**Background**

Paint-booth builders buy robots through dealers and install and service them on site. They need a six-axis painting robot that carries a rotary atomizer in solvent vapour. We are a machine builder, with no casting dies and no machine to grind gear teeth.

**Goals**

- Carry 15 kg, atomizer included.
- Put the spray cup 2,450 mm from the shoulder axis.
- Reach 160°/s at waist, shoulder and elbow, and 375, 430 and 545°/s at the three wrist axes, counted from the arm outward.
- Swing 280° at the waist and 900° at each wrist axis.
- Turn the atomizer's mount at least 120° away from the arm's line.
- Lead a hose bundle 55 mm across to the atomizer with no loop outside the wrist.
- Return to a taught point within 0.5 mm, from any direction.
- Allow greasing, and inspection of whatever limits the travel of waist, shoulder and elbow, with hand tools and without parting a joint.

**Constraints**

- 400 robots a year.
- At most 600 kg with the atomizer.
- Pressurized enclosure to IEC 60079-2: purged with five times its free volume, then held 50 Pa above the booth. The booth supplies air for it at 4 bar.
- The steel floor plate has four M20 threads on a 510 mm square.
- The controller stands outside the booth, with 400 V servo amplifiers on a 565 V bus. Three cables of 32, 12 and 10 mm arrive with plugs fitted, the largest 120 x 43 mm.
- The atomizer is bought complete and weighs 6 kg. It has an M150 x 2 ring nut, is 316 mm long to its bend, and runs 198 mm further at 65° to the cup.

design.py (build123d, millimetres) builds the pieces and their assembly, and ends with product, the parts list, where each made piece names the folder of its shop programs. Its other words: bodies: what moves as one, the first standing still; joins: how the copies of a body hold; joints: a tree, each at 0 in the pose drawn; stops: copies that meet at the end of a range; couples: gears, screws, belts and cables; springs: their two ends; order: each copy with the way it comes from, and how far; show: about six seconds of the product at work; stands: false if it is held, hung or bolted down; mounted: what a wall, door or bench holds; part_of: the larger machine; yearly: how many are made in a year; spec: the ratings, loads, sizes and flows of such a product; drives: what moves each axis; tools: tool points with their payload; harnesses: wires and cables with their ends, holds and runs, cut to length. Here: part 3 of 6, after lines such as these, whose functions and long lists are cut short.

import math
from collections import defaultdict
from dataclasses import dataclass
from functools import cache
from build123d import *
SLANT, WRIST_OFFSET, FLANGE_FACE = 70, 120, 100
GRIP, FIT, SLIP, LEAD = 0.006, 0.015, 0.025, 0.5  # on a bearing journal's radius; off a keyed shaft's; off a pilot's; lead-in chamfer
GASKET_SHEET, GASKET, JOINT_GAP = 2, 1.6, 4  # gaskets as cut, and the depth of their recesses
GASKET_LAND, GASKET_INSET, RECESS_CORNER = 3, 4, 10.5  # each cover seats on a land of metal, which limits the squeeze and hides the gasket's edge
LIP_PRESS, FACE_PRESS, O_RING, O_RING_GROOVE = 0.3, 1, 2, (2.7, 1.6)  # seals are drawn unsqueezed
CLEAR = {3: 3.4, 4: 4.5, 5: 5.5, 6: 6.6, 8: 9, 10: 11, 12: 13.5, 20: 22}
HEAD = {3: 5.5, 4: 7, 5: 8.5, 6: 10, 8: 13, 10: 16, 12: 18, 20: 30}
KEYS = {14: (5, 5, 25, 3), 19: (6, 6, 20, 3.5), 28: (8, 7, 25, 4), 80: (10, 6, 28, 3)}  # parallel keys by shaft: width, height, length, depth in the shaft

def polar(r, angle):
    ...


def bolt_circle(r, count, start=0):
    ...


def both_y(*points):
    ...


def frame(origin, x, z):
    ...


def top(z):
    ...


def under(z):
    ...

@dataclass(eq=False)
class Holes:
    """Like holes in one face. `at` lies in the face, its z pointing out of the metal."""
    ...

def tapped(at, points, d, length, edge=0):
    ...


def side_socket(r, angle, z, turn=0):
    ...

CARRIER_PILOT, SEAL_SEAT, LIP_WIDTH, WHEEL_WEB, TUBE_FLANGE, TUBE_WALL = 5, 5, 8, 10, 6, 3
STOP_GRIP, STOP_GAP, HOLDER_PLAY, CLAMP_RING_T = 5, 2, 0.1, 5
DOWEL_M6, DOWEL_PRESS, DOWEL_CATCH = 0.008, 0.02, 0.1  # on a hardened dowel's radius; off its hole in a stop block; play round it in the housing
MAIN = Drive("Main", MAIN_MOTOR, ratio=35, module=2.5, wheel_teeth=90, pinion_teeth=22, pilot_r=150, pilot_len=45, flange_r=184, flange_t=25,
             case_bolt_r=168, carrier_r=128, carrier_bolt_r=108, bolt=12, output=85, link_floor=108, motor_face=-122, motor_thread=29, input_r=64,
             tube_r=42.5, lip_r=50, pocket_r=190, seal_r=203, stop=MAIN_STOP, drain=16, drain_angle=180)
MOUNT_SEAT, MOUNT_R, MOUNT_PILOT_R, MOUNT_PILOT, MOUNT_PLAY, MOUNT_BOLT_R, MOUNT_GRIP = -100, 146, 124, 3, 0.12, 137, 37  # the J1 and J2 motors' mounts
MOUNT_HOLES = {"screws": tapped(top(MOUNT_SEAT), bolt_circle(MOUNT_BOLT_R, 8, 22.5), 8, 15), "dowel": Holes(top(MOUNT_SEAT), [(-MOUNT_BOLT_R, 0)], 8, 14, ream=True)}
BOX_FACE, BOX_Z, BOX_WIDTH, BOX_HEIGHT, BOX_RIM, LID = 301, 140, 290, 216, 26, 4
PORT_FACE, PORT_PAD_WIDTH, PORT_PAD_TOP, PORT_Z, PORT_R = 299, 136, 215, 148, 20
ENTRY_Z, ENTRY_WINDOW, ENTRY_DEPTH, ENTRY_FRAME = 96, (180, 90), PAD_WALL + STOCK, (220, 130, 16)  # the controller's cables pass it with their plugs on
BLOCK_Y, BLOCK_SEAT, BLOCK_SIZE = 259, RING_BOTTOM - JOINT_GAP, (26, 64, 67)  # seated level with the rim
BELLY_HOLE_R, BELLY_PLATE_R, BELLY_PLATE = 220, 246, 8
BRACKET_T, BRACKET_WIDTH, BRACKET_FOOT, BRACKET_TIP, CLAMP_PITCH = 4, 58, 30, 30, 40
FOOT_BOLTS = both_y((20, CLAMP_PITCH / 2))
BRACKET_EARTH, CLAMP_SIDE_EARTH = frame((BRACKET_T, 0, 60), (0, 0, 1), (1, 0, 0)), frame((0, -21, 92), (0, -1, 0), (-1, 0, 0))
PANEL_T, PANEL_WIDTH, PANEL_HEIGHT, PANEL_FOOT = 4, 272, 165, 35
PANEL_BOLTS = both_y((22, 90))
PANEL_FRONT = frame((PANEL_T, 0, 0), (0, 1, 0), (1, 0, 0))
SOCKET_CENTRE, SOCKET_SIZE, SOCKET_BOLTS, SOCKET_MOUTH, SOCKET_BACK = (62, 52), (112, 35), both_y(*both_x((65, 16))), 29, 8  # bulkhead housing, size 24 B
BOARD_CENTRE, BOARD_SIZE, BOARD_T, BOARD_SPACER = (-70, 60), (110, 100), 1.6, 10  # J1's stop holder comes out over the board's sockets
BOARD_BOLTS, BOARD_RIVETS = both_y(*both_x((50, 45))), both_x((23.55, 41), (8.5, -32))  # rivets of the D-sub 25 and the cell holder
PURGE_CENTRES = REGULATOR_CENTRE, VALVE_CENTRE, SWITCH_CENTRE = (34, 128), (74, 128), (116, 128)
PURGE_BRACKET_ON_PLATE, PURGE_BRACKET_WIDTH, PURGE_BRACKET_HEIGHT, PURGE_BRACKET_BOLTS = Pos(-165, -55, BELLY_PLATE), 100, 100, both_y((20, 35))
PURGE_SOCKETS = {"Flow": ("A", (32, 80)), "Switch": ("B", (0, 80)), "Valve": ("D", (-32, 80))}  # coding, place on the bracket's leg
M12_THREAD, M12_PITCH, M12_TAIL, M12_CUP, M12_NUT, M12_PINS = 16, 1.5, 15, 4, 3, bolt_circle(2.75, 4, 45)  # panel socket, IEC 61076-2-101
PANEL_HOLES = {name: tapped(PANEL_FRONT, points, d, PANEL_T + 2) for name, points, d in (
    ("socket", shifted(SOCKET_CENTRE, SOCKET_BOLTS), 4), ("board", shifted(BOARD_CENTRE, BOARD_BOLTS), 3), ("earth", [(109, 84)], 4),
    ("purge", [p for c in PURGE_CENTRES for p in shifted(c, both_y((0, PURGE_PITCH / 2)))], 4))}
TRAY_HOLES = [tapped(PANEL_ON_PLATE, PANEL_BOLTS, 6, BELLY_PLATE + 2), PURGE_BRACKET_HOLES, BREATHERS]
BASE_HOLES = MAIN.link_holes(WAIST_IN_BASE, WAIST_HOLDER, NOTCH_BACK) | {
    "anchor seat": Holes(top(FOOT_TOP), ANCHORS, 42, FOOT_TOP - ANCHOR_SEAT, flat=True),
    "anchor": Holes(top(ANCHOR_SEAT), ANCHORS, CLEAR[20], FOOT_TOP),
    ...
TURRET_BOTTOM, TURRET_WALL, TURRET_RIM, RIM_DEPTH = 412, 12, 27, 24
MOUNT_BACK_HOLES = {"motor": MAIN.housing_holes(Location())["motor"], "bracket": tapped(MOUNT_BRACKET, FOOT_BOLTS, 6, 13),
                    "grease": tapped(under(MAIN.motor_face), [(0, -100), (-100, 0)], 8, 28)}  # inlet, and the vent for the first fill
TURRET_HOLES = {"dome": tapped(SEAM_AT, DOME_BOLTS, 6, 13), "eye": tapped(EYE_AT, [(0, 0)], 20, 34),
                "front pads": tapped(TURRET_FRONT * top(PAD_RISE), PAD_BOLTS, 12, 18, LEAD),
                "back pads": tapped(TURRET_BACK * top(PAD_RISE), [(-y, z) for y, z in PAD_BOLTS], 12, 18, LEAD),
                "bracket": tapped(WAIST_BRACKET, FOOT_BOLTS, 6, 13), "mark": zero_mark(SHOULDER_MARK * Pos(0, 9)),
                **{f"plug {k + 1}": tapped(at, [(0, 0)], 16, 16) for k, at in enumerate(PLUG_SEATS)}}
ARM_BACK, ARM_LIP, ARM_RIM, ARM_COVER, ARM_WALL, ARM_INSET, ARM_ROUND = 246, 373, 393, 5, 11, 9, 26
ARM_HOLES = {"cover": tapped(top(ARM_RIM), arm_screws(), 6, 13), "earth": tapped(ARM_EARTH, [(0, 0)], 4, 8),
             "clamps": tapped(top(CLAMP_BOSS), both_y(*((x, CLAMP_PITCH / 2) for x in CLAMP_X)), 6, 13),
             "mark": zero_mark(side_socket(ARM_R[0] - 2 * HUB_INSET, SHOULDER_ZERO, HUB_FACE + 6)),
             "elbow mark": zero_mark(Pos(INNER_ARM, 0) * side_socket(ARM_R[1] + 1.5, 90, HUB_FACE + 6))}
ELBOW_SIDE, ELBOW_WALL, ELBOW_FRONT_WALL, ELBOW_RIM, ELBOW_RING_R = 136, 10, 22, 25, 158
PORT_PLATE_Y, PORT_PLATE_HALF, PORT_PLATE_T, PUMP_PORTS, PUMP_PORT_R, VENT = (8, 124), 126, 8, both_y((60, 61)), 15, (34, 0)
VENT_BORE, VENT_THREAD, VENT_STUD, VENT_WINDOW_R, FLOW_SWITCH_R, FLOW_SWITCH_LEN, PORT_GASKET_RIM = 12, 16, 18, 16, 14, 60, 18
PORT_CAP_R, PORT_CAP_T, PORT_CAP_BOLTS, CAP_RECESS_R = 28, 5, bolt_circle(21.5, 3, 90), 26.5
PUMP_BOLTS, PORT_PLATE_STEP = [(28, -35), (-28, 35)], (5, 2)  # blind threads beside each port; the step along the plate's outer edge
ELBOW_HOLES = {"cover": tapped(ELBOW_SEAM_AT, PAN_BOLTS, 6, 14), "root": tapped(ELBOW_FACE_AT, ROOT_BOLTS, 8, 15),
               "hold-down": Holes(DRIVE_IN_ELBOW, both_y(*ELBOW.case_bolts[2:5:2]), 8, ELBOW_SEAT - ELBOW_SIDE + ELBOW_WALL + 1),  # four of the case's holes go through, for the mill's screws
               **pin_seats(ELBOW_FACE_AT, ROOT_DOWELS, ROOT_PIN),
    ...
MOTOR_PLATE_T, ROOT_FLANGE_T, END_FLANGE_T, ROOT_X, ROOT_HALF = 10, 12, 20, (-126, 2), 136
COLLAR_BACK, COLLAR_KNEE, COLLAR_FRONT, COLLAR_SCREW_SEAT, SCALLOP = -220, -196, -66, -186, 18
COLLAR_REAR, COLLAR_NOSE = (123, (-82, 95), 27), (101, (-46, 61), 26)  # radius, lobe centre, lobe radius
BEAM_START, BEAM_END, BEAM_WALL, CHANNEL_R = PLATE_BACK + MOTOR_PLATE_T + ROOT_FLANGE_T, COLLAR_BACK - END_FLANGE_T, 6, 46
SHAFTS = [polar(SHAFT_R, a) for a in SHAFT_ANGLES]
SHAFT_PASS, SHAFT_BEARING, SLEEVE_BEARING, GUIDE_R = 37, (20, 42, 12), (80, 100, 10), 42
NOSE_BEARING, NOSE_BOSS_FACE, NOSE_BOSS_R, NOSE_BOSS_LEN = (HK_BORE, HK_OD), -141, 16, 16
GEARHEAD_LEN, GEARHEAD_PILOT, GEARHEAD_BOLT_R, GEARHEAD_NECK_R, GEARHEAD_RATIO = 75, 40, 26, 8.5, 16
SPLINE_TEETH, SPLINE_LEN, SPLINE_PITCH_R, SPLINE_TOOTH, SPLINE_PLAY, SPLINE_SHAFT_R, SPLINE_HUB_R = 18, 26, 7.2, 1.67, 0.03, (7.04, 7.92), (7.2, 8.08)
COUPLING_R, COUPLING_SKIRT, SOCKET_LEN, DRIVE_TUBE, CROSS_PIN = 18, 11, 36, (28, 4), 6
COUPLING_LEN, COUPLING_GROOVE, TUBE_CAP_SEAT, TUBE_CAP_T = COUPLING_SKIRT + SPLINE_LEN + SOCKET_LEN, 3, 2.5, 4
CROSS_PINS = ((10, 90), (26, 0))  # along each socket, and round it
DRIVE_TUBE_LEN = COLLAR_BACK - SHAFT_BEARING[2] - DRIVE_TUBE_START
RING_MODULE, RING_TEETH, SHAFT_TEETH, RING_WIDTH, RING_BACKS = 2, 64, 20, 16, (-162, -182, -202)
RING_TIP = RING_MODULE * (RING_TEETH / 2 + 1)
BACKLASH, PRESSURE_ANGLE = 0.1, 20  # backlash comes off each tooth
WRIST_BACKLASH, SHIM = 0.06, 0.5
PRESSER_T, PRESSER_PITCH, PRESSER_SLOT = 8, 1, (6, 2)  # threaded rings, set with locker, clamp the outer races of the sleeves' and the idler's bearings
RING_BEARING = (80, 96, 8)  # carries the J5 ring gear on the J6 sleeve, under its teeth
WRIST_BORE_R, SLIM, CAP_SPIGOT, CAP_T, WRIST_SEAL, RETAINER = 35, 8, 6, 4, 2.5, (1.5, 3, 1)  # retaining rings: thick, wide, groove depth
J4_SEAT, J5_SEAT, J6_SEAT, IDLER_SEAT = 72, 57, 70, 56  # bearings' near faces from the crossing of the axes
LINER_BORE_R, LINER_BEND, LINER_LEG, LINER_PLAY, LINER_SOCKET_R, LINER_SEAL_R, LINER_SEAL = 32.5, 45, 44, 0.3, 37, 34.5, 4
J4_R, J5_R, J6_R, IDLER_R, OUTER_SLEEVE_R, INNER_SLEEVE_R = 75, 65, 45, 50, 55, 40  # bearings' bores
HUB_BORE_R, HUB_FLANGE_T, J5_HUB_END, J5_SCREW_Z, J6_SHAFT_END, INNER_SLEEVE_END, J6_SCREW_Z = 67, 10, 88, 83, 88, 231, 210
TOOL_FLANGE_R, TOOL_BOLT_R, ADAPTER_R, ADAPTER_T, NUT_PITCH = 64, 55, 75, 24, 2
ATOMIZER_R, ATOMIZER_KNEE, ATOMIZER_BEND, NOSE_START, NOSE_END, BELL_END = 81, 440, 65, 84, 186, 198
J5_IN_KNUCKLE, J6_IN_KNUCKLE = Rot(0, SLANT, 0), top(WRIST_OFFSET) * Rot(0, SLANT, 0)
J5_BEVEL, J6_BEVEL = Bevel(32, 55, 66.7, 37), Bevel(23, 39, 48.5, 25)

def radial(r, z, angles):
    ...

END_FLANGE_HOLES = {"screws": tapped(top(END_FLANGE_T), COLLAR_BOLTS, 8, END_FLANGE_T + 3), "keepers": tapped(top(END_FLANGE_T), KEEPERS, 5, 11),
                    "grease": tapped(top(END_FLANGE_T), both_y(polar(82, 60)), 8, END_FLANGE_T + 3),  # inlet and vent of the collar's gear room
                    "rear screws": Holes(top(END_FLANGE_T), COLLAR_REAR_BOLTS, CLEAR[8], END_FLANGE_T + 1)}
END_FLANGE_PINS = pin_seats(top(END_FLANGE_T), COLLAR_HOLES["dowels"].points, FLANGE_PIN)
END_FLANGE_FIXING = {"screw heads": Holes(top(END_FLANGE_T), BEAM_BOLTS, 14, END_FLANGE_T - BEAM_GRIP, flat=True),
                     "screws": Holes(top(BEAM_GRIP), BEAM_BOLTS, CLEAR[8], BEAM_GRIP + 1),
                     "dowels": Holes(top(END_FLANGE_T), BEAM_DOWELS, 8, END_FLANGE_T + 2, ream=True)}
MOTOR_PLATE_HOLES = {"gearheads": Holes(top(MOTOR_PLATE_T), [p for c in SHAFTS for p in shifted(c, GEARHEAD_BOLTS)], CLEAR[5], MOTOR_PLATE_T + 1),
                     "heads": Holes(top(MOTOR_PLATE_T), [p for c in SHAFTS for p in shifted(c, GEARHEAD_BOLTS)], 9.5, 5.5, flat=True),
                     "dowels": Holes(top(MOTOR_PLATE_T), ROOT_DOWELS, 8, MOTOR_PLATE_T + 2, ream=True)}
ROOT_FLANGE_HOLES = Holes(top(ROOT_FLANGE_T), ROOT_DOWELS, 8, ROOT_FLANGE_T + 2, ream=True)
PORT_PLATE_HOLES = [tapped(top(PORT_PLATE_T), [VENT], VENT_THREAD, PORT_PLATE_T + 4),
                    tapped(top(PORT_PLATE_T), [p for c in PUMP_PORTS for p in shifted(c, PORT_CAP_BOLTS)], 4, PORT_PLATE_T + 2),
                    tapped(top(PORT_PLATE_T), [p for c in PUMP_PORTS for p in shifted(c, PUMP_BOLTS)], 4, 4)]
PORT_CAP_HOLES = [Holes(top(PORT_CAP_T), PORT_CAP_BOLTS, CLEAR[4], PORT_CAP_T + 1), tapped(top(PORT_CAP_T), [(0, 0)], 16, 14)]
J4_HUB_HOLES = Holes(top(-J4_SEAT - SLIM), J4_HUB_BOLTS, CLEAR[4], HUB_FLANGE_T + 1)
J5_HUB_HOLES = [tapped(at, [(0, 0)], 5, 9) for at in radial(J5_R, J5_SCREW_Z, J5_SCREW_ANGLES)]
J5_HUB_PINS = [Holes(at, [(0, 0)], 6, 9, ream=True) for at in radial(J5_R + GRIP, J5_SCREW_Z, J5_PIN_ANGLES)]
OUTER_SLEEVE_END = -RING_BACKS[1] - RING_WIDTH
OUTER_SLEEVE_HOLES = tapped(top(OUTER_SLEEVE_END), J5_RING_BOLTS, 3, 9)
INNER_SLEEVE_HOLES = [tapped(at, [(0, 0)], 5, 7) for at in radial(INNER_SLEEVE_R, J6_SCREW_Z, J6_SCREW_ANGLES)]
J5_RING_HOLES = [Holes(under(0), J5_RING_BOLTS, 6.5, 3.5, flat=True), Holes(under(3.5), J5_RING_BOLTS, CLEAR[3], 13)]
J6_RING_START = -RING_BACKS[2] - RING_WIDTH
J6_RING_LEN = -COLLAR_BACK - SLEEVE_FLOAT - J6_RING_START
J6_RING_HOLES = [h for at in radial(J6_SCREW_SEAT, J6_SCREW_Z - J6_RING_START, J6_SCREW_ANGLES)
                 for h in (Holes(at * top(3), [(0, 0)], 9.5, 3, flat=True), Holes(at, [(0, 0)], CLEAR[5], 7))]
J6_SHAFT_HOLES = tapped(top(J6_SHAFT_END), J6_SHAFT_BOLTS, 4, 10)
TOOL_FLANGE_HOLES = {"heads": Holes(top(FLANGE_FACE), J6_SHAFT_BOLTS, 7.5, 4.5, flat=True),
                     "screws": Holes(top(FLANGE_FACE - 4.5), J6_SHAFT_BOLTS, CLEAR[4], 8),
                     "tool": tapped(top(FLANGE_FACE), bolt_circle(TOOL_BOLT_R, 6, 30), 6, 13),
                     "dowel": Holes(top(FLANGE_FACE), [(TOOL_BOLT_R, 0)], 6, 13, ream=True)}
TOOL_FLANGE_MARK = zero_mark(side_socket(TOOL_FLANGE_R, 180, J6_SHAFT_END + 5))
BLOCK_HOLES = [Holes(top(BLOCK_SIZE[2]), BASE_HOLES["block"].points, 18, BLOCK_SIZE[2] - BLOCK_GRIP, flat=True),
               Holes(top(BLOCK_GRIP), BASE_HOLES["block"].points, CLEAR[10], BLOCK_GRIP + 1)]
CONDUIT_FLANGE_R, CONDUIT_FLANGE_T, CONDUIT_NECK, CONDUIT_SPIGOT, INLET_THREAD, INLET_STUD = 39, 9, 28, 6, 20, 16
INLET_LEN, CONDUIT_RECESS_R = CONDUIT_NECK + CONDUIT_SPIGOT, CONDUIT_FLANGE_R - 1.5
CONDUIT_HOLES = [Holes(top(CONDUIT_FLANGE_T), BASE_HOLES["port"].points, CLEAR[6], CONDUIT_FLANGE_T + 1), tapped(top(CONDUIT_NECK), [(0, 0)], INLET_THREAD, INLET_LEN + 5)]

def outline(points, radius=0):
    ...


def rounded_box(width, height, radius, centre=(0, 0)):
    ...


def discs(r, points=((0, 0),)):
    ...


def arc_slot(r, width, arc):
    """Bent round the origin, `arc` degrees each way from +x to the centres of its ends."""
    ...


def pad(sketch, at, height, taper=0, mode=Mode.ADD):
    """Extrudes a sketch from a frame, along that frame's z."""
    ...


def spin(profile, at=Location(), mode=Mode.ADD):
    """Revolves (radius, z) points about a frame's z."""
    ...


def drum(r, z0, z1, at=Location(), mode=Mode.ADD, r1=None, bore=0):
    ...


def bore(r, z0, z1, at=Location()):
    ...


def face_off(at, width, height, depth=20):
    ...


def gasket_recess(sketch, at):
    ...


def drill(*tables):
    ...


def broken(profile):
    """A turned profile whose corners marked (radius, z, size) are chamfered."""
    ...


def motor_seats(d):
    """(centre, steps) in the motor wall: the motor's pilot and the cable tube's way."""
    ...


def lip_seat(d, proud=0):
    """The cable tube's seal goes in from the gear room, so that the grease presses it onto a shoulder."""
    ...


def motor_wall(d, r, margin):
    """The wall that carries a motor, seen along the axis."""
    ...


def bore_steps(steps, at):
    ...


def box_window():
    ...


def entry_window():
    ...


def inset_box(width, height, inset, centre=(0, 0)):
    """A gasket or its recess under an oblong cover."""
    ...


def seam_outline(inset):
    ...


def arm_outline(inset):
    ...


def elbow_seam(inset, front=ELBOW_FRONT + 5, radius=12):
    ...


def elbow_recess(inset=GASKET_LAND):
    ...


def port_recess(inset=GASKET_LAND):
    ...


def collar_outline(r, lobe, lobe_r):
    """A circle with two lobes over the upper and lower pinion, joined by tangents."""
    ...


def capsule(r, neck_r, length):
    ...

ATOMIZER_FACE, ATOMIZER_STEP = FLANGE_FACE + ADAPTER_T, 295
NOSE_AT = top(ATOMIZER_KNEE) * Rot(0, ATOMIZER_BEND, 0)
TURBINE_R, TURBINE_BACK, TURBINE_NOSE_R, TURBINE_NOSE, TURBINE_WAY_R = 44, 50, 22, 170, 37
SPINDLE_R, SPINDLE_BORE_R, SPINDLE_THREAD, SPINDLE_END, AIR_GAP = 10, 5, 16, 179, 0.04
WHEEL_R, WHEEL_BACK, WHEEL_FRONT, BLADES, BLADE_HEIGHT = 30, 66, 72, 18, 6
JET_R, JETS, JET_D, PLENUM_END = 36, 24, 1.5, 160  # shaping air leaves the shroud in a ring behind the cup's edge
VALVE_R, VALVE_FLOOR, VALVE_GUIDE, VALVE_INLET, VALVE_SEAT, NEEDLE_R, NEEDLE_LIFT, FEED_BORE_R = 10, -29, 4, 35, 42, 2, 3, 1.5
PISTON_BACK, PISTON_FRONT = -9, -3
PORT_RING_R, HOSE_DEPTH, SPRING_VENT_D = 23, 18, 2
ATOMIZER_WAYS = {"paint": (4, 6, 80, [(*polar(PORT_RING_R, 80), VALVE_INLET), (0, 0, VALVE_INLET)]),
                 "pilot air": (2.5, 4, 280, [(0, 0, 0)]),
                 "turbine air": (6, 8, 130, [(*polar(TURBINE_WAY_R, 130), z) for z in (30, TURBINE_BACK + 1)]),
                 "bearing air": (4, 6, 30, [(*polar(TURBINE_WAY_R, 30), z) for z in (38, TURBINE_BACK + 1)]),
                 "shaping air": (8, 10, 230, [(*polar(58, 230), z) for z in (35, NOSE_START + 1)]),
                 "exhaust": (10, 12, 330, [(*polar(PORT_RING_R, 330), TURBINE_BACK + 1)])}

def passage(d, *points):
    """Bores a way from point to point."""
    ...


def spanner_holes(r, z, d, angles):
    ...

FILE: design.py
@cache
def make_atomizer_body():
    r = ATOMIZER_R - 1
    with BuildPart() as body:
        spin([(0, ATOMIZER_FACE), (74, ATOMIZER_FACE), (74, 150), (68, 150), (68, 166), (r + 3, 166), (r + 3, 196), (r, 197), (r, 200),
              (r + 3, 201), (r + 3, ATOMIZER_STEP - 2), (r - 1, ATOMIZER_STEP), (0, ATOMIZER_STEP)])
        add(under(ATOMIZER_KNEE) * capsule(r - 1, r - 1, ATOMIZER_KNEE - ATOMIZER_STEP))
        drum(r - 2, 0, NOSE_START, NOSE_AT)
        drum(r, NOSE_START - 16, NOSE_START - 14, NOSE_AT, Mode.SUBTRACT, bore=r - 3.5)  # seam of the shroud's ring
        bore(3.05, ATOMIZER_FACE, ATOMIZER_FACE + 10, Pos(TOOL_BOLT_R, 0))
        screw = side_socket(r + 3, -34, 276)  # sunk screw of the sleeve
        drum(8, -4, 0, screw, Mode.SUBTRACT, bore=6.5)
        drill(Holes(screw, [(0, 0)], 16, 1.5, flat=True), *spanner_holes(r - 1, 50, 4, [-171]))
        pad(polygon(5, 6), screw * under(0), 5, mode=Mode.SUBTRACT)
        bore_steps([(TURBINE_R, TURBINE_BACK, NOSE_START), (VALVE_R, VALVE_FLOOR, TURBINE_BACK)], NOSE_AT)
        for name, (d, hose_d, angle, further) in ATOMIZER_WAYS.items():
            x, y = polar(PORT_RING_R, angle)
            knee = ATOMIZER_KNEE - x * math.tan(math.radians(ATOMIZER_BEND / 2))
            passage(d, (x, y, ATOMIZER_FACE), (x, y, knee), *((NOSE_AT * Pos(p)).position for p in further))
            bore(hose_d / 2, ATOMIZER_FACE, ATOMIZER_FACE + HOSE_DEPTH, Pos(x, y))
            if name == "exhaust":  # the spring's chamber breathes into it
                passage(SPRING_VENT_D, (x, y, ATOMIZER_KNEE - 60), (NOSE_AT * top(VALVE_FLOOR + 5)).position)
    return body.part


@cache
def make_atomizer_turbine():
    """Its nozzle blows along the wheel's rim; the spent air leaves inward and back."""
    nozzle = WHEEL_BACK - BLADE_HEIGHT / 2
    (air, _, _, air_way), (film, _, _, film_way) = ATOMIZER_WAYS["turbine air"], ATOMIZER_WAYS["bearing air"]
    with BuildPart() as turbine:
        spin([(WHEEL_R + 1, TURBINE_BACK), (TURBINE_R, TURBINE_BACK), (TURBINE_R, 105), (TURBINE_NOSE_R, 150), (TURBINE_NOSE_R, TURBINE_NOSE - AIR_GAP),
              (SPINDLE_R, TURBINE_NOSE - AIR_GAP), (SPINDLE_R, WHEEL_FRONT + AIR_GAP), (WHEEL_R + 1, WHEEL_FRONT + AIR_GAP)])
        x, y, _ = air_way[-1]
        passage(air, (x, y, TURBINE_BACK), (x, y, nozzle), (*polar(WHEEL_R - 4, 175), nozzle))
        x, y, _ = film_way[-1]
        passage(film, (x, y, TURBINE_BACK), (x, y, 100), (0, 0, 128))
    return turbine.part


@cache
def make_atomizer_spindle():
    r = SPINDLE_R - AIR_GAP
    with BuildSketch() as blades:
        with PolarLocations(WHEEL_R - 4, BLADES):
            Rectangle(7, 1.5, rotation=-20)
    with BuildPart() as spindle:
        spin([(SPINDLE_BORE_R, WHEEL_BACK), (WHEEL_R, WHEEL_BACK), (WHEEL_R, WHEEL_FRONT), (r, WHEEL_FRONT), (r, TURBINE_NOSE),
              (SPINDLE_THREAD / 2, TURBINE_NOSE), (SPINDLE_THREAD / 2, SPINDLE_END), (SPINDLE_BORE_R, SPINDLE_END)])
        pad(blades.sketch, top(WHEEL_BACK - BLADE_HEIGHT), BLADE_HEIGHT)
    return spindle.part


@cache
def make_feed_tube():
    """Its foot guides the needle and holds the valve's seat."""
    r, end, chamber = SPINDLE_BORE_R - 1, SPINDLE_END + 3, VALVE_INLET - 5
    with BuildPart() as tube:
        spin([(NEEDLE_R + SLIP, VALVE_GUIDE), (VALVE_R, VALVE_GUIDE), (VALVE_R, TURBINE_BACK), (r, TURBINE_BACK), (r, end), (FEED_BORE_R, end),
              (FEED_BORE_R, VALVE_SEAT + NEEDLE_R - FEED_BORE_R), (NEEDLE_R, VALVE_SEAT), (5, VALVE_SEAT), (5, chamber), (NEEDLE_R + SLIP, chamber)])
        d, _, _, inlet = ATOMIZER_WAYS["paint"]
        passage(d, *inlet)
    return tube.part


@cache
def make_atomizer_needle():
    """Drawn shut. Its tail ends the lift on the floor of the bore."""
    tail, r = VALVE_FLOOR + NEEDLE_LIFT, VALVE_R - SLIP
    return turned([(0, tail), (4, tail), (4, PISTON_BACK), (r, PISTON_BACK), (r, PISTON_FRONT), (NEEDLE_R, PISTON_FRONT), (NEEDLE_R, VALVE_SEAT), (0, VALVE_SEAT + NEEDLE_R)])


@cache
def make_atomizer_nut():
    with BuildPart() as nut:
        spin(broken([(ADAPTER_R, 102, 1), (ATOMIZER_R + 2, 102, 3), (ATOMIZER_R + 2, 165, 1), (68.5, 165), (68.5, 150), (ADAPTER_R, 150)]))
        drill(*spanner_holes(ATOMIZER_R + 3, 142, 10, range(0, 360, 90)))
    return nut.part

@cache
def make_atomizer_shroud():
    with BuildPart() as shroud:
        with BuildSketch(Plane.XZ):
            with BuildLine():
                ThreePointArc((76, NOSE_START), (65, 137), (38, NOSE_END))
                Polyline((38, NOSE_END), (34, NOSE_END), (30, TURBINE_NOSE), (TURBINE_NOSE_R, TURBINE_NOSE), (TURBINE_NOSE_R, PLENUM_END), (46, PLENUM_END))
                ThreePointArc((46, PLENUM_END), (58, 133), (68, NOSE_START))
                Line((68, NOSE_START), (76, NOSE_START))
            make_face()
        revolve(axis=Axis.Z)
        pad(discs(JET_D / 2, bolt_circle(JET_R, JETS)), top(PLENUM_END), NOSE_END - PLENUM_END, mode=Mode.SUBTRACT)
        drill(*spanner_holes(75, 108, 5, (-7, 173)))
    return shroud.part


@cache
def make_bell_cup():
    """Paint meets the back of the middle boss, and is flung through its holes onto the cone."""
    with BuildPart() as cup:
        spin([(SPINDLE_THREAD / 2, TURBINE_NOSE), (16, TURBINE_NOSE), (29, BELL_END), (27.5, BELL_END), (12, 183), (9, 183), (9, 189), (0, 190),
              (0, 187.5), (SPINDLE_BORE_R, 187.5), (SPINDLE_BORE_R, SPINDLE_END), (SPINDLE_THREAD / 2, SPINDLE_END)])
        for at in radial(SPINDLE_BORE_R, 185.5, range(30, 360, 60)):
            bore(FEED_BORE_R, -1, 5, at)
    return cup.part


# ================================================================ gear teeth
def half_tooth(module, teeth, r, backlash):
    """Half the angle of an involute tooth at radius r, in radians."""
    pressure, pitch_r = math.radians(PRESSURE_ANGLE), module * teeth / 2
    roll = math.acos(min(1, pitch_r * math.cos(pressure) / r))
    return (math.pi * module / 2 - backlash) / (2 * pitch_r) + math.tan(pressure) - pressure - math.tan(roll) + roll


def hob(module, teeth, z0, z1, backlash=BACKLASH):
    """Cuts spur teeth, one of them on +x."""
    pitch_r, step = module * teeth / 2, 360 / teeth
    root, tip = pitch_r - 1.25 * module, pitch_r + 1.2 * module
    low = max(pitch_r * math.cos(math.radians(PRESSURE_ANGLE)), root + 0.3 * module)
    flank = [polar(r, step / 2 - math.degrees(half_tooth(module, teeth, r, backlash))) for r in (root, low, (low + pitch_r) / 2, pitch_r, tip)]
    with BuildSketch() as gap:
        with BuildLine():
            Line(*flank[:2])
            Spline(*flank[1:])
            mirror(about=Plane.XZ)
            for x, y in (flank[0], flank[-1]):
                Line((x, y), (x, -y))
        make_face()
    with BuildSketch() as gaps:
        with PolarLocations(0, teeth, step / 2):
            add(gap.sketch)
    pad(gaps.sketch, top(z0), z1 - z0, mode=Mode.SUBTRACT)


def bevel_teeth(gear, at=Location()):
    """Cuts bevel teeth, with a gap on +x."""
    heights = (-gear.dedendum, 0, gear.addendum + 0.5)
    middle, normal = gear.flank(0, 0), gear.flank(0, 0).normalized()
    sides = [[p * (middle.dot(normal) / p.dot(normal)) for p in (gear.flank(h, side) for h in heights)] for side in (1, -1)]
    sections = []
    for share in ((gear.toe_r - 3) / sides[0][2].X, (gear.heel_r + 1) / sides[0][0].X):
        left, right = ([p * share for p in side] for side in sides)
        sections.append(Face(Wire([Edge.make_three_point_arc(*left), Edge.make_line(left[2], right[2]),
                                   Edge.make_three_point_arc(*right[::-1]), Edge.make_line(right[0], left[0])])))
    with BuildPart(mode=Mode.PRIVATE) as gap:
        loft(sections, ruled=True)
    add([at * Rot(0, 0, 360 * k / gear.teeth) * gap.part for k in range(gear.teeth)], mode=Mode.SUBTRACT)


def keyway_depth(shaft):
    _, height, _, sunk = KEYS[shaft]
    return shaft / 2 + height - sunk + 0.3


def keyway(shaft, z0, z1):
    pad(outline(both_y((0, KEYS[shaft][0] / 2), (keyway_depth(shaft), KEYS[shaft][0] / 2))), top(z0), z1 - z0, mode=Mode.SUBTRACT)


def key_seat(shaft, z):
    """The floor of a shaft's keyway, its middle at height z."""
    return side_socket(shaft / 2 - KEYS[shaft][3], 0, z)


def key_shape(shaft):
    with BuildSketch() as shape:
        SlotOverall(KEYS[shaft][2], KEYS[shaft][0])
    return shape.sketch


def turned(profile, *holes):
    with BuildPart() as piece:
        spin(profile)
        drill(*holes)
    return piece.part


def bush(inner, outer, z0, z1, edge=0.0):
    return broken([(r, z, edge) if edge and r else (r, z) for r, z in ((inner, z0), (outer, z0), (outer, z1), (inner, z1))])


# ================================================================ made pieces of the main drives
def wheel_span(d):
    return d.wheel_seat + 8 - d.motor.seat, d.wheel_seat + 4


def wheel_profile(d):
    (back, front), web, rim = wheel_span(d), d.wheel_seat - WHEEL_WEB, d.module * (d.wheel_teeth / 2 - 5)
    tip = d.module * (d.wheel_teeth / 2 + 1)
    return broken([(d.tube_r + 1.5, web), (rim, web), (rim, back, 1), (tip, back, LEAD), (tip, front, LEAD),
                   (d.input_r, front, LEAD), (d.input_r, d.wheel_seat), (d.tube_r + 1.5, d.wheel_seat, LEAD)])


def wheel_holes(d):
    return Holes(top(d.wheel_seat), d.wheel_bolts, CLEAR[6], WHEEL_WEB + 1)


@cache
def make_centre_gear(d):
    with BuildPart() as gear:
        spin(wheel_profile(d))
        drill(wheel_holes(d))
        hob(d.module, d.wheel_teeth, *wheel_span(d))
    return gear.part


def pinion_profile(d):
    return bush(d.motor.shaft / 2, d.module * (d.pinion_teeth / 2 + 1), 0, d.motor.seat, LEAD)


@cache
def make_pinion(d):
    with BuildPart() as pinion:
        spin(pinion_profile(d))
        keyway(d.motor.shaft, 0, d.motor.seat)
        hob(d.module, d.pinion_teeth, 0, d.motor.seat)
    return pinion.part


@cache
def make_motor_mount():
    with BuildPart() as mount:
        pad(motor_wall(MAIN, MOUNT_R, 2), top(MAIN.motor_face), MOUNT_SEAT - MAIN.motor_face)
        r, face = MOUNT_PILOT_R - MOUNT_PLAY, MOUNT_SEAT + MOUNT_PILOT
        spin(broken([(0, MOUNT_SEAT), (r, MOUNT_SEAT), (r, face, LEAD), (0, face)]))
        for centre, steps in motor_seats(MAIN):
            bore_steps(steps, under(MAIN.motor_face) * Pos(*centre))
        bore_steps(lip_seat(MAIN, MOUNT_PILOT), Location())
        drill(*MOUNT_HOLES.values(), *MOUNT_BACK_HOLES.values())
    return mount.part


def tube_groove(d):
    (width, depth), r, z = O_RING_GROOVE, d.tube_r - SLIP, d.output + 7
    return [(r, z), (r - depth, z), (r - depth, z + width), (r, z + width)]


def cable_tube_profile(d):
    r, end = d.tube_r, d.link_floor + TUBE_FLANGE
    return broken([(r - TUBE_WALL - 1, d.motor_face - 2, 1.5), (r - SLIP, d.motor_face - 2, 1), *tube_groove(d), (r - SLIP, d.link_floor),
                   (r + 14, d.link_floor), (r + 14, end, LEAD), (r - TUBE_WALL - 1, end, 4)])


def cable_tube_holes(d):
    return Holes(top(d.link_floor + TUBE_FLANGE), d.tube_bolts, CLEAR[5], TUBE_FLANGE + 1)


@cache
def make_cable_tube(d):
    return turned(cable_tube_profile(d), cable_tube_holes(d))


def stop_holes(d):
    s = d.stop
    return {"heads": Holes(top(stop_height(d)), d.stop_bolts, HEAD[d.bolt] + 1, stop_height(d) - STOP_GRIP, flat=True),
            "screws": Holes(top(STOP_GRIP), d.stop_bolts, CLEAR[d.bolt], STOP_GRIP + 1),
            "dowel": Holes(under(0), [(s.dowel_r, 0)], s.dowel[0] - DOWEL_PRESS, s.dowel_in_block + 1, ream=True)}


def stop_height(d):
    return d.pocket_floor - STOP_GAP - d.flange_t


def stop_foot(s, spread):
    """Reaches over two case screws, and past the tooth."""
    return arc_slot(s.r, s.width, max(15, spread / 2 + 6))


def free_tooth(s, root, spread=0):
    """Takes away what stands above `root` beside a tooth."""
    for face in s.faces(spread):
        pad(rounded_box(200, 200, 0, (100, 0)), top(root) * frame(face.position, Plane(face).z_dir, (0, 0, 1)), 100, mode=Mode.SUBTRACT)


@cache
def make_stop_block(d, spread=0):
    with BuildPart() as block:
        pad(stop_foot(d.stop, spread), Location(), stop_height(d))
        free_tooth(d.stop, d.stop.foot, spread)
        drill(*stop_holes(d).values())
    return block.part


def holder_outline(s, arc):
    return arc_slot(s.r, s.width - 2 * HOLDER_PLAY, arc)


def pad_holes(s):
    d, length = s.pad_screw
    return [tapped(top(STOP_GAP + s.pad_d / 2) * face, [(0, 0)], d, length - s.pad_floor + 1.5) for face in s.faces()]


def ear_holes(d):
    return Holes(under(-d.stop.plug_depth - d.stop.ear_t), d.stop.ear_bolts, CLEAR[d.bolt], d.stop.ear_t + 1)


@cache
def make_stop_holder(d):
    """The plug takes the blow and the two ears its moment. z = 0 is the floor of the link's pocket."""
    s = d.stop
    with BuildPart() as holder:
        pad(holder_outline(s, s.ear_arc), under(-s.plug_depth), s.ear_t)
        pad(holder_outline(s, s.plug_arc), top(-s.plug_depth), s.plug_depth + STOP_GAP + s.pad_d)
        free_tooth(s, 0)
        drill(ear_holes(d), *pad_holes(s))
    return holder.part


def stop_pad_holes(s):
    return [Holes(top(s.pad_len), [(0, 0)], s.pad_bore, s.pad_len - s.pad_floor, flat=True), Holes(top(s.pad_floor), [(0, 0)], CLEAR[s.pad_screw[0]], s.pad_floor + 1)]


@cache
def make_stop_pad(s):
    return turned(bush(0, s.pad_d / 2, 0, s.pad_len), *stop_pad_holes(s))


@cache
def make_clamp_ring(d):
    """Spreads the load of the carrier's screws (class 12.9) over the casting."""
    return plate(discs(d.carrier_bolt_r + d.bolt + 1), CLAMP_RING_T, discs(d.carrier_bolt_r - d.bolt - 1), discs(CLEAR[d.bolt] / 2, d.carrier_bolts))


# ================================================================ covers, gaskets and brackets
def plate(shape, thickness, *openings, holes=()):
    with BuildPart() as piece:
        pad(shape, Location(), thickness)
        for opening in openings:
            pad(opening, Location(), thickness, mode=Mode.SUBTRACT)
        drill(*holes)
    return piece.part


def screw_holes(table):
    return discs(CLEAR[table.d] / 2, table.points)


@cache
def make_box_lid():
    return plate(rounded_box(BOX_WIDTH, BOX_HEIGHT, 8), LID, screw_holes(BASE_HOLES["lid"]))


@cache
def make_box_gasket():
    return plate(inset_box(BOX_WIDTH, BOX_HEIGHT, GASKET_INSET), GASKET_SHEET, screw_holes(BASE_HOLES["lid"]), box_window())


@cache
def make_belly_plate(drilled=True):
    return plate(discs(BELLY_PLATE_R), BELLY_PLATE, screw_holes(BASE_HOLES["belly"]), holes=TRAY_HOLES * drilled)


@cache
def make_belly_gasket():
    return plate(discs(BELLY_PLATE_R - GASKET_INSET), GASKET_SHEET, screw_holes(BASE_HOLES["belly"]), discs(BELLY_HOLE_R))


@cache
def make_entry_gasket():
    return plate(inset_box(*ENTRY_FRAME[:2], GASKET_INSET), GASKET_SHEET, screw_holes(BASE_HOLES["entry"]), entry_window())


@cache
def make_dome_gasket():
    return plate(seam_outline(GASKET_INSET), GASKET_SHEET, screw_holes(TURRET_HOLES["dome"]), seam_outline(TURRET_RIM))


@cache
def make_arm_cover(machined=True):
    with BuildPart() as cover:
        add(plate(arm_outline(0), ARM_COVER, screw_holes(ARM_HOLES["cover"])))
        if machined:
            chamfer([edge for face in cover.faces().filter_by(Plane.XY) for edge in face.outer_wire().edges()], LEAD)
    return cover.part


@cache
def make_arm_gasket():
    return plate(arm_outline(GASKET_INSET), GASKET_SHEET, screw_holes(ARM_HOLES["cover"]), arm_outline(ARM_INSET + ARM_WALL))


@cache
def make_elbow_gasket():
    return plate(elbow_recess(GASKET_INSET), GASKET_SHEET, screw_holes(ELBOW_HOLES["cover"]), elbow_seam(ELBOW_RIM))


def port_plate_outline():
    return outline(both_y(*((y, PORT_PLATE_HALF) for y in PORT_PLATE_Y)), 8)


@cache
def make_port_plate(machined=True):
    with BuildPart() as piece:
        add(plate(port_plate_outline(), PORT_PLATE_T, screw_holes(ELBOW_HOLES["port plate"]), discs(PUMP_PORT_R, PUMP_PORTS)))
        if machined:
            width, depth = PORT_PLATE_STEP
            face_off(Pos(PORT_PLATE_Y[1], 0, PORT_PLATE_T - depth), 2 * width, 3 * PORT_PLATE_HALF)
            gasket_recess(discs(CAP_RECESS_R, PUMP_PORTS), top(PORT_PLATE_T))
            drill(*PORT_PLATE_HOLES)
    return piece.part


@cache
def make_port_gasket():
    inner, outer = PORT_PLATE_Y
    window = rounded_box(outer - inner - 2 * PORT_GASKET_RIM, 2 * (PORT_PLATE_HALF - PORT_GASKET_RIM), 10, ((inner + outer) / 2, 0))
    return plate(port_recess(GASKET_INSET), GASKET_SHEET, screw_holes(ELBOW_HOLES["port plate"]), window, discs(VENT_WINDOW_R, [VENT]))


@cache
def make_cap_gasket():
    return plate(discs(CAP_RECESS_R - 0.5), GASKET_SHEET, discs(PUMP_PORT_R), discs(CLEAR[4] / 2, PORT_CAP_BOLTS))


@cache
def make_conduit_gasket():
    return plate(discs(CONDUIT_RECESS_R - 0.5), GASKET_SHEET, discs(PORT_R + 0.5), screw_holes(BASE_HOLES["port"]))


PORT_CAP_PROFILE = broken([(0, -5), (PUMP_PORT_R - 0.3, -5, LEAD), (PUMP_PORT_R - 0.3, 0), (PORT_CAP_R, 0), (PORT_CAP_R, PORT_CAP_T, 1), (0, PORT_CAP_T)])


@cache
def make_port_cap():
    return turned(PORT_CAP_PROFILE, *PORT_CAP_HOLES)


def angle_plate(thickness, width, foot, height, bolts):
    """Sheet bent to an L: the leg stands on x = 0 to thickness, the foot runs along +x."""
    with BuildPart() as piece:
        with BuildSketch(Plane.XZ) as side:
            add(outline([(0, 0), (foot, 0), (foot, thickness), (thickness, thickness), (thickness, height), (0, height)]))
            fillet(side.vertices().sort_by_distance((0, 0, 0))[0], 2 * thickness)
            fillet(side.vertices().sort_by_distance((thickness, thickness, 0))[0], thickness)
        extrude(amount=width / 2, both=True)
        pad(discs(CLEAR[6] / 2, bolts), Location(), thickness, mode=Mode.SUBTRACT)
    return piece.part


def clamp_seat(height):
    return frame((0, 0, height - BRACKET_TIP), (0, 1, 0), (-1, 0, 0))


def bracket_holes(height):
    return [tapped(clamp_seat(height), bolt_circle(CLAMP_PITCH / 2, 4), 6, BRACKET_T + 2), *(tapped(at, [(0, 0)], 4, BRACKET_T + 2) for at in (BRACKET_EARTH, CLAMP_SIDE_EARTH))]


@cache
def make_cable_bracket(height):
    with BuildPart() as bracket:
        add(angle_plate(BRACKET_T, BRACKET_WIDTH, BRACKET_FOOT, height, FOOT_BOLTS))
        drill(*bracket_holes(height))
    return bracket.part


def panel_windows():
    return [rounded_box(*SOCKET_SIZE, 3, SOCKET_CENTRE), *(discs(8, [centre]) for centre in PURGE_CENTRES)]


@cache
def make_connector_panel():
    with BuildPart() as panel:
        add(angle_plate(PANEL_T, PANEL_WIDTH, PANEL_FOOT, PANEL_HEIGHT, PANEL_BOLTS))
        for window in panel_windows():
            pad(window, PANEL_FRONT * top(-PANEL_T), PANEL_T, mode=Mode.SUBTRACT)
        drill(*PANEL_HOLES.values())
    return panel.part


def purge_socket_holes():
    return [discs(M12_THREAD / 2 + 0.15, [centre]) for _, centre in PURGE_SOCKETS.values()]


@cache
def make_purge_bracket():
    with BuildPart() as bracket:
        add(angle_plate(BRACKET_T, PURGE_BRACKET_WIDTH, BRACKET_FOOT, PURGE_BRACKET_HEIGHT, PURGE_BRACKET_BOLTS))
        for hole in purge_socket_holes():
            pad(hole, Plane.YZ.location, BRACKET_T, mode=Mode.SUBTRACT)
    return bracket.part


@cache
def make_encoder_board():
    return plate(rounded_box(*BOARD_SIZE, 0), BOARD_T, discs(1.6, BOARD_BOLTS + BOARD_RIVETS))


@cache
def make_mastering_block():
    return plate(rounded_box(*BLOCK_SIZE[:2], 0), BLOCK_SIZE[2], holes=BLOCK_HOLES)


CONDUIT_PROFILE = broken([(0, -CONDUIT_SPIGOT), (PORT_R - SLIP, -CONDUIT_SPIGOT, LEAD), (PORT_R - SLIP, 0), (CONDUIT_FLANGE_R, 0), (CONDUIT_FLANGE_R, CONDUIT_FLANGE_T, 1),
                          (22, CONDUIT_FLANGE_T), (22, CONDUIT_NECK, 1), (0, CONDUIT_NECK)])


@cache
def make_conduit_flange():
    return turned(CONDUIT_PROFILE, *CONDUIT_HOLES)


# ================================================================ flanges and shafts of the outer arm
def root_outline():
    return outline(both_y(*((x, ROOT_HALF) for x in ROOT_X)), 8)


GEARHEAD_SEAT = [(GEARHEAD_PILOT / 2, -0.5, MOTOR_PLATE_T)]
GUIDE_LAND = 6  # the relief above it clears the sleeve bearing's inner ring and takes the hose guide's barb


def end_flange_seat(size, *steps):
    """A bearing's seat, flush with the face, and the (radius, floor) of the bores under it."""
    steps = [(size[1] / 2 - GRIP, END_FLANGE_T - size[2]), *steps]
    return [(r, floor, mouth) for (r, floor), (_, mouth) in zip(steps, [(0, END_FLANGE_T), *steps])]


END_FLANGE_SEATS = [((0, 0), end_flange_seat(SLEEVE_BEARING, (47.5, GUIDE_LAND), (GUIDE_R, -0.5))),
                    *((centre, end_flange_seat(SHAFT_BEARING, (SHAFT_PASS / 2, -0.5))) for centre in SHAFTS)]


@cache
def make_motor_plate(machined=True):
    with BuildPart() as piece:
        add(plate(root_outline(), MOTOR_PLATE_T, screw_holes(ELBOW_HOLES["root"]), discs(GEARHEAD_PILOT / 2 - 2, SHAFTS)))
        if machined:
            for centre in SHAFTS:
                bore_steps(GEARHEAD_SEAT, Pos(*centre))
            drill(*MOTOR_PLATE_HOLES.values())
    return piece.part


@cache
def make_root_flange(drilled=True):
    return plate(root_outline(), ROOT_FLANGE_T, screw_holes(ELBOW_HOLES["root"]), discs(SHAFT_PASS / 2, SHAFTS), holes=[ROOT_FLANGE_HOLES] * drilled)


@cache
def make_end_flange():
    with BuildPart() as flange:
        pad(collar_outline(*COLLAR_REAR), Location(), END_FLANGE_T)
        for centre, steps in END_FLANGE_SEATS:
            bore_steps(steps, Pos(*centre))
        drill(*END_FLANGE_HOLES.values(), *END_FLANGE_PINS.values(), *END_FLANGE_FIXING.values())
    return flange.part


HOSE_GUIDE_PROFILE = broken([(WRIST_BORE_R, -12, 6), (CHANNEL_R - 1, -12, 1), (CHANNEL_R - 1, 0), (GUIDE_R - 0.15, 0),
                             (GUIDE_R - 0.15, GUIDE_LAND), (GUIDE_R + 0.4, GUIDE_LAND), (GUIDE_R - 0.5, 8), (WRIST_BORE_R, 8, LEAD)])


@cache
def make_hose_guide():
    return turned(HOSE_GUIDE_PROFILE)


def cross_holes(r, socket):
    return [Holes(side_socket(r, angle, socket + z), [(0, 0)], CROSS_PIN, 2 * r + 1) for z, angle in CROSS_PINS]


def spline_points(radii, tooth):
    """The outline of a spline's teeth between two radii. Their short involute flanks are straight"""
    points = []
    for k in range(SPLINE_TEETH):
        for side, r in zip((-1, -1, 1, 1), (*radii, *radii[::-1])):
            half = tooth / 2 - (r - SPLINE_PITCH_R) * math.tan(math.radians(30))
            points.append(polar(r, 360 * k / SPLINE_TEETH + side * math.degrees(half / r)))
    return points


SKIRT_R, SKIRT_GROOVE_R = GEARHEAD_NECK_R + 0.1, GEARHEAD_NECK_R + O_RING_GROOVE[1]
COUPLING_PROFILE = broken([(SKIRT_R, 0, LEAD), (COUPLING_R, 0, 1), (COUPLING_R, COUPLING_LEN, 1), (DRIVE_TUBE[0] / 2 + 0.05, COUPLING_LEN, LEAD),
                           (DRIVE_TUBE[0] / 2 + 0.05, COUPLING_LEN - SOCKET_LEN), (SPLINE_HUB_R[0], COUPLING_LEN - SOCKET_LEN),
                           (SPLINE_HUB_R[0], COUPLING_SKIRT, 1), (SKIRT_R, COUPLING_SKIRT), (SKIRT_R, COUPLING_GROOVE + O_RING_GROOVE[0]),
                           (SKIRT_GROOVE_R, COUPLING_GROOVE + O_RING_GROOVE[0]), (SKIRT_GROOVE_R, COUPLING_GROOVE), (SKIRT_R, COUPLING_GROOVE)])
COUPLING_SPLINE = spline_points((SPLINE_SHAFT_R[0], SPLINE_HUB_R[1]), SPLINE_TOOTH)
COUPLING_HOLES = cross_holes(COUPLING_R, COUPLING_LEN - SOCKET_LEN)
DRIVE_TUBE_HOLES = [hole for socket in (0, DRIVE_TUBE_LEN - SOCKET_LEN) for hole in cross_holes(DRIVE_TUBE[0] / 2, socket)]
PINION_SHAFT_HOLES = cross_holes(SHAFT_BEARING[0] / 2, -SHAFT_BEARING[2] - SOCKET_LEN)
PIN_LENGTHS = (2 * COUPLING_R, DRIVE_TUBE[0])
NOSE_SPAN = (NOSE_BOSS_FACE - COLLAR_BACK - 2, NOSE_BOSS_FACE - COLLAR_BACK + NOSE_BOSS_LEN)


@cache
def make_coupling():
    with BuildPart() as coupling:
        spin(COUPLING_PROFILE)
        pad(outline(COUPLING_SPLINE), top(COUPLING_SKIRT), SPLINE_LEN, mode=Mode.SUBTRACT)
        drill(*COUPLING_HOLES)
    return coupling.part


@cache
def make_drive_tube():
    return turned(bush(DRIVE_TUBE[0] / 2 - DRIVE_TUBE[1], DRIVE_TUBE[0] / 2, 0, DRIVE_TUBE_LEN), *DRIVE_TUBE_HOLES)


def shaft_teeth_span(k):
    return RING_BACKS[k] - COLLAR_BACK - 1, RING_BACKS[k] - COLLAR_BACK + RING_WIDTH + 1


def pinion_shaft_profile(k):
    (back, front), r, tip = shaft_teeth_span(k), SHAFT_BEARING[0] / 2, RING_MODULE * (SHAFT_TEETH / 2 + 1)
    seat, end, nose = -SHAFT_BEARING[2], -SHAFT_BEARING[2] - SOCKET_LEN, NOSE_BEARING[0] / 2 - GRIP
    return broken([(0, end), (r - 0.15, end, 1), (r - 0.15, seat - 1), (r + GRIP, seat), (r + GRIP, 0), (13, 0), (13, back), (tip, back, LEAD), (tip, front, 1),
                   (r + 1, front), (r + 1, NOSE_SPAN[0]), (nose, NOSE_SPAN[0]), (nose, NOSE_SPAN[1], 1.5), (0, NOSE_SPAN[1])])


@cache
def make_pinion_shaft(k):
    with BuildPart() as shaft:
        spin(pinion_shaft_profile(k))
        drill(*PINION_SHAFT_HOLES)
        hob(RING_MODULE, SHAFT_TEETH, *shaft_teeth_span(k), WRIST_BACKLASH)
    return shaft.part


# ================================================================ gears and sleeves of the wrist
def groove(r, z0, z1):
    """A retaining ring's groove in a shaft."""
    return [(r, z0), (r - RETAINER[2], z0), (r - RETAINER[2], z1), (r, z1)]


GROOVE, J4_BACK = RETAINER[0] + 0.1, J4_SEAT + SLIM


def sleeve_tail(r, end):
    """Graded shims hold the retaining ring against the far flank of its groove. Behind it the sleeve is a slip fit, so that the bearing is pressed over its own seat only."""
    shoulder, flank = J4_SEAT - SHIM, J4_BACK + SHIM + RETAINER[0]
    return [(r + 3, shoulder), (r + GRIP, shoulder), *groove(r + GRIP, flank - GROOVE, flank)[:3], (r - FIT, flank), (r - FIT, end, LEAD)]


def presser_r(r):
    """The thread's radius over a slim bearing of bore radius r."""
    return r + SLIM + 1

def presser_seat(r, face, way):
    """Thread and relief over an outer race, which stands proud of its seat. They run from the mouth inward; `way` points out of the bore."""
    thread = presser_r(r)
    steps = [(thread + LEAD, PRESSER_T), (thread, PRESSER_T - LEAD), (thread, 2), (thread + 0.3, 2), (thread + 0.3, -0.5), (r + SLIM, -0.5, 0.5)]
    return [(radius, face + way * z, *edge) for radius, z, *edge in steps]


PRESSER_SEATS = {"J4 ring gear": (OUTER_SLEEVE_R, -J4_SEAT, 1), "J5 sleeve": (INNER_SLEEVE_R, J4_SEAT, -1), "J5 bevel hub": (IDLER_R, IDLER_SEAT + SLIM, 1)}
IDLER_RING = IDLER_SEAT - SHIM - RETAINER[0]
LINER_SOCKET = [(WRIST_BORE_R, LINER_LEG + 1), (LINER_SOCKET_R, LINER_LEG + 1), (LINER_SOCKET_R, 36), (J6_BEVEL.toe_r, 33)]  # hardened and ground for a seal's lip
J6_KEY_SEAT = key_seat(2 * INNER_SLEEVE_R, J6_RING_START + RING_WIDTH)
J4_HUB_PROFILE = broken([
    (58.2, RING_BACKS[0], LEAD), (RING_TIP, RING_BACKS[0], 1), (RING_TIP, RING_BACKS[0] + RING_WIDTH), (61, RING_BACKS[0] + RING_WIDTH),
    (61, -J4_BACK - HUB_FLANGE_T), (J4_R + 3, -J4_BACK - HUB_FLANGE_T), (J4_R + 3, -J4_BACK), (HUB_BORE_R - SLIP, -J4_BACK), (HUB_BORE_R - SLIP, PRESSER_T - J4_SEAT, LEAD),
    *presser_seat(*PRESSER_SEATS["J4 ring gear"]), (OUTER_SLEEVE_R + SLIM, -J4_BACK),
    (60, -J4_BACK), (60, -84), (58.2, -84)])
OUTER_SLEEVE_PROFILE = broken([
    *J5_BEVEL.blank, (J5_BEVEL.heel_r, J5_SEAT, LEAD), (OUTER_SLEEVE_R + 3, J5_SEAT),
    *sleeve_tail(OUTER_SLEEVE_R, OUTER_SLEEVE_END), (45, OUTER_SLEEVE_END, LEAD), (45, J4_BACK),
    (INNER_SLEEVE_R + SLIM, J4_BACK), *presser_seat(*PRESSER_SEATS["J5 sleeve"])[::-1],
    (50.5, J4_SEAT - PRESSER_T), (50.5, 47), (J5_BEVEL.toe_r, 47)])
INNER_SLEEVE_PROFILE = broken([
    *J6_BEVEL.blank, (J6_BEVEL.heel_r, 44, LEAD), (INNER_SLEEVE_R + 3, 44),
    *sleeve_tail(INNER_SLEEVE_R, INNER_SLEEVE_END), (WRIST_BORE_R, INNER_SLEEVE_END, LEAD), *LINER_SOCKET])
RING_BEARING_R, RING_BEARING_SEAT = RING_BEARING[1] / 2 - GRIP, RING_WIDTH - RING_BEARING[2]
J5_RING_PROFILE = broken([(45, 0, LEAD), (RING_TIP, 0, 1), (RING_TIP, RING_WIDTH, LEAD), (60, RING_WIDTH), (60, RING_WIDTH + 3), (OUTER_SLEEVE_R, RING_WIDTH + 3, LEAD),
                          (OUTER_SLEEVE_R, RING_WIDTH), (RING_BEARING_R, RING_WIDTH, LEAD), (RING_BEARING_R, RING_BEARING_SEAT), (45, RING_BEARING_SEAT)])
J6_RING_PROFILE = broken([(INNER_SLEEVE_R, 0, LEAD), (RING_TIP, 0, LEAD), (RING_TIP, RING_WIDTH, 1), (48, RING_WIDTH), (48, 2 * RING_WIDTH, LEAD),
                          (INNER_SLEEVE_R + 3, 2 * RING_WIDTH), (INNER_SLEEVE_R + 3, J6_RING_LEN, LEAD), (INNER_SLEEVE_R, J6_RING_LEN, LEAD)])
J5_HUB_PROFILE = broken([
    *J5_BEVEL.blank, (J5_BEVEL.heel_r, J5_SEAT), (J5_R + GRIP, J5_SEAT), (J5_R + GRIP, J5_HUB_END, LEAD), (presser_r(IDLER_R) + LEAD, J5_HUB_END, LEAD),
    *presser_seat(*PRESSER_SEATS["J5 bevel hub"]), (IDLER_R + SLIM, IDLER_SEAT), (J5_BEVEL.toe_r, IDLER_SEAT)])
IDLER_PROFILE = broken([
    *LINER_SOCKET, *J6_BEVEL.blank, (J6_BEVEL.heel_r, 49), (IDLER_R + GRIP, 51), *groove(IDLER_R + GRIP, IDLER_RING, IDLER_RING + GROOVE),
    (IDLER_R + GRIP, IDLER_SEAT + SLIM + SHIM), (IDLER_R + 3, IDLER_SEAT + SLIM + SHIM), (IDLER_R + 3, 68), (J6_BEVEL.heel_r, 70),
    *((r, WRIST_OFFSET - z) for r, z in [*LINER_SOCKET, *J6_BEVEL.blank][::-1])])
J6_SHAFT_PROFILE = broken([
    *LINER_SOCKET, *J6_BEVEL.blank, (J6_BEVEL.heel_r, J6_SEAT - SHIM, LEAD), (J6_R + GRIP, J6_SEAT - SHIM),
    (J6_R + GRIP, J6_SHAFT_END, LEAD), (WRIST_BORE_R, J6_SHAFT_END, LEAD)])
TOOL_FLANGE_PROFILE = broken([
    (J6_R + SLIP, J6_SEAT + SLIM + SHIM, LEAD), (J6_R + 3, J6_SEAT + SLIM + SHIM, LEAD), (J6_R + 3, J6_SHAFT_END + 1), (TOOL_FLANGE_R - SLIP, J6_SHAFT_END + 1, LEAD),
    (TOOL_FLANGE_R - SLIP, FLANGE_FACE, LEAD), (WRIST_BORE_R, FLANGE_FACE, LEAD), (WRIST_BORE_R, J6_SHAFT_END), (J6_R + SLIP, J6_SHAFT_END)])
ADAPTER_PROFILE = broken([(WRIST_BORE_R, 0), (TOOL_FLANGE_R, 0), (TOOL_FLANGE_R, -3, LEAD), (ADAPTER_R - 6, -3, LEAD), (ADAPTER_R - 6, 4), (ADAPTER_R, 4, 1.5),
                          (ADAPTER_R, ADAPTER_T, 1.5), (WRIST_BORE_R, ADAPTER_T, LEAD)])


@cache
def make_j4_ring_gear():
    with BuildPart() as gear:
        spin(J4_HUB_PROFILE)
        drill(J4_HUB_HOLES)
        hob(RING_MODULE, RING_TEETH, RING_BACKS[0], RING_BACKS[0] + RING_WIDTH, WRIST_BACKLASH)
    return gear.part


@cache
def make_j5_ring_gear():
    with BuildPart() as gear:
        spin(J5_RING_PROFILE)
        drill(*J5_RING_HOLES)
        hob(RING_MODULE, RING_TEETH, 0, RING_WIDTH, WRIST_BACKLASH)
    return gear.part


@cache
def make_j6_ring_gear():
    with BuildPart() as gear:
        spin(J6_RING_PROFILE)
        keyway(2 * INNER_SLEEVE_R, 0, J6_RING_LEN)
        drill(*J6_RING_HOLES)
        hob(RING_MODULE, RING_TEETH, 0, RING_WIDTH, WRIST_BACKLASH)
    return gear.part


def bevel_gear(profile, gear, holes, ends=(Location(),)):
    with BuildPart() as piece:
        spin(profile)
        drill(*holes)
        for end in ends:
            bevel_teeth(gear, end)
    return piece.part


IDLER_ENDS = (Location(), under(WRIST_OFFSET))


@cache
def make_j5_sleeve():
    return bevel_gear(OUTER_SLEEVE_PROFILE, J5_BEVEL, [OUTER_SLEEVE_HOLES])


@cache
def make_j6_sleeve():
    with BuildPart() as sleeve:
        add(bevel_gear(INNER_SLEEVE_PROFILE, J6_BEVEL, INNER_SLEEVE_HOLES))
        pad(key_shape(2 * INNER_SLEEVE_R), J6_KEY_SEAT, 8, mode=Mode.SUBTRACT)
    return sleeve.part


@cache
def make_j5_bevel_hub():
    return bevel_gear(J5_HUB_PROFILE, J5_BEVEL, J5_HUB_HOLES + J5_HUB_PINS)


@cache
def make_bevel_idler():
    return bevel_gear(IDLER_PROFILE, J6_BEVEL, [], IDLER_ENDS)


@cache
def make_j6_output_gear():
    return bevel_gear(J6_SHAFT_PROFILE, J6_BEVEL, [J6_SHAFT_HOLES])


@cache
def make_tool_flange():
    return turned(TOOL_FLANGE_PROFILE, *TOOL_FLANGE_HOLES.values(), TOOL_FLANGE_MARK)


LINER_LEGS = (under(0), J5_IN_KNUCKLE)


@cache
def make_wrist_liner():
    """Leads the hoses past a bevel mesh and parts them from the grease. Its legs sit in the two gears, whose slant keeps it from turning."""
    start, collar, seal = LINER_BEND * math.tan(math.radians(SLANT / 2)), LINER_SOCKET_R - LINER_PLAY, LINER_LEG - LINER_SEAL
    leg = broken([(LINER_BORE_R, start), (WRIST_BORE_R, start), (WRIST_BORE_R, seal - 6), (collar, seal - 4), (collar, seal),
                  (LINER_SEAL_R, seal), (LINER_SEAL_R, LINER_LEG, 0.3), (LINER_BORE_R, LINER_LEG, 0.7)])
    with BuildSketch() as wall:
        Circle(WRIST_BORE_R)
        Circle(LINER_BORE_R, mode=Mode.SUBTRACT)
    with BuildPart() as liner:
        revolve(top(-start) * wall.sketch, Axis((LINER_BEND, 0, -start), (0, 1, 0)), SLANT)
        for at in LINER_LEGS:
            spin(leg, at)
    return liner.part


@cache
def make_shim(r):
    return plate(discs(r + 3), SHIM, discs(r + 0.2))


def presser_profile(r):
    return bush(r + 5, presser_r(r), 0, PRESSER_T, LEAD)


@cache
def make_presser_ring(r):
    width, depth = PRESSER_SLOT
    with BuildPart() as ring:
        spin(presser_profile(r))
        for angle in (0, 90):  # slots for a pin socket
            face_off(Rot(0, 0, angle) * top(PRESSER_T - depth), 3 * presser_r(r), width)
    return ring.part
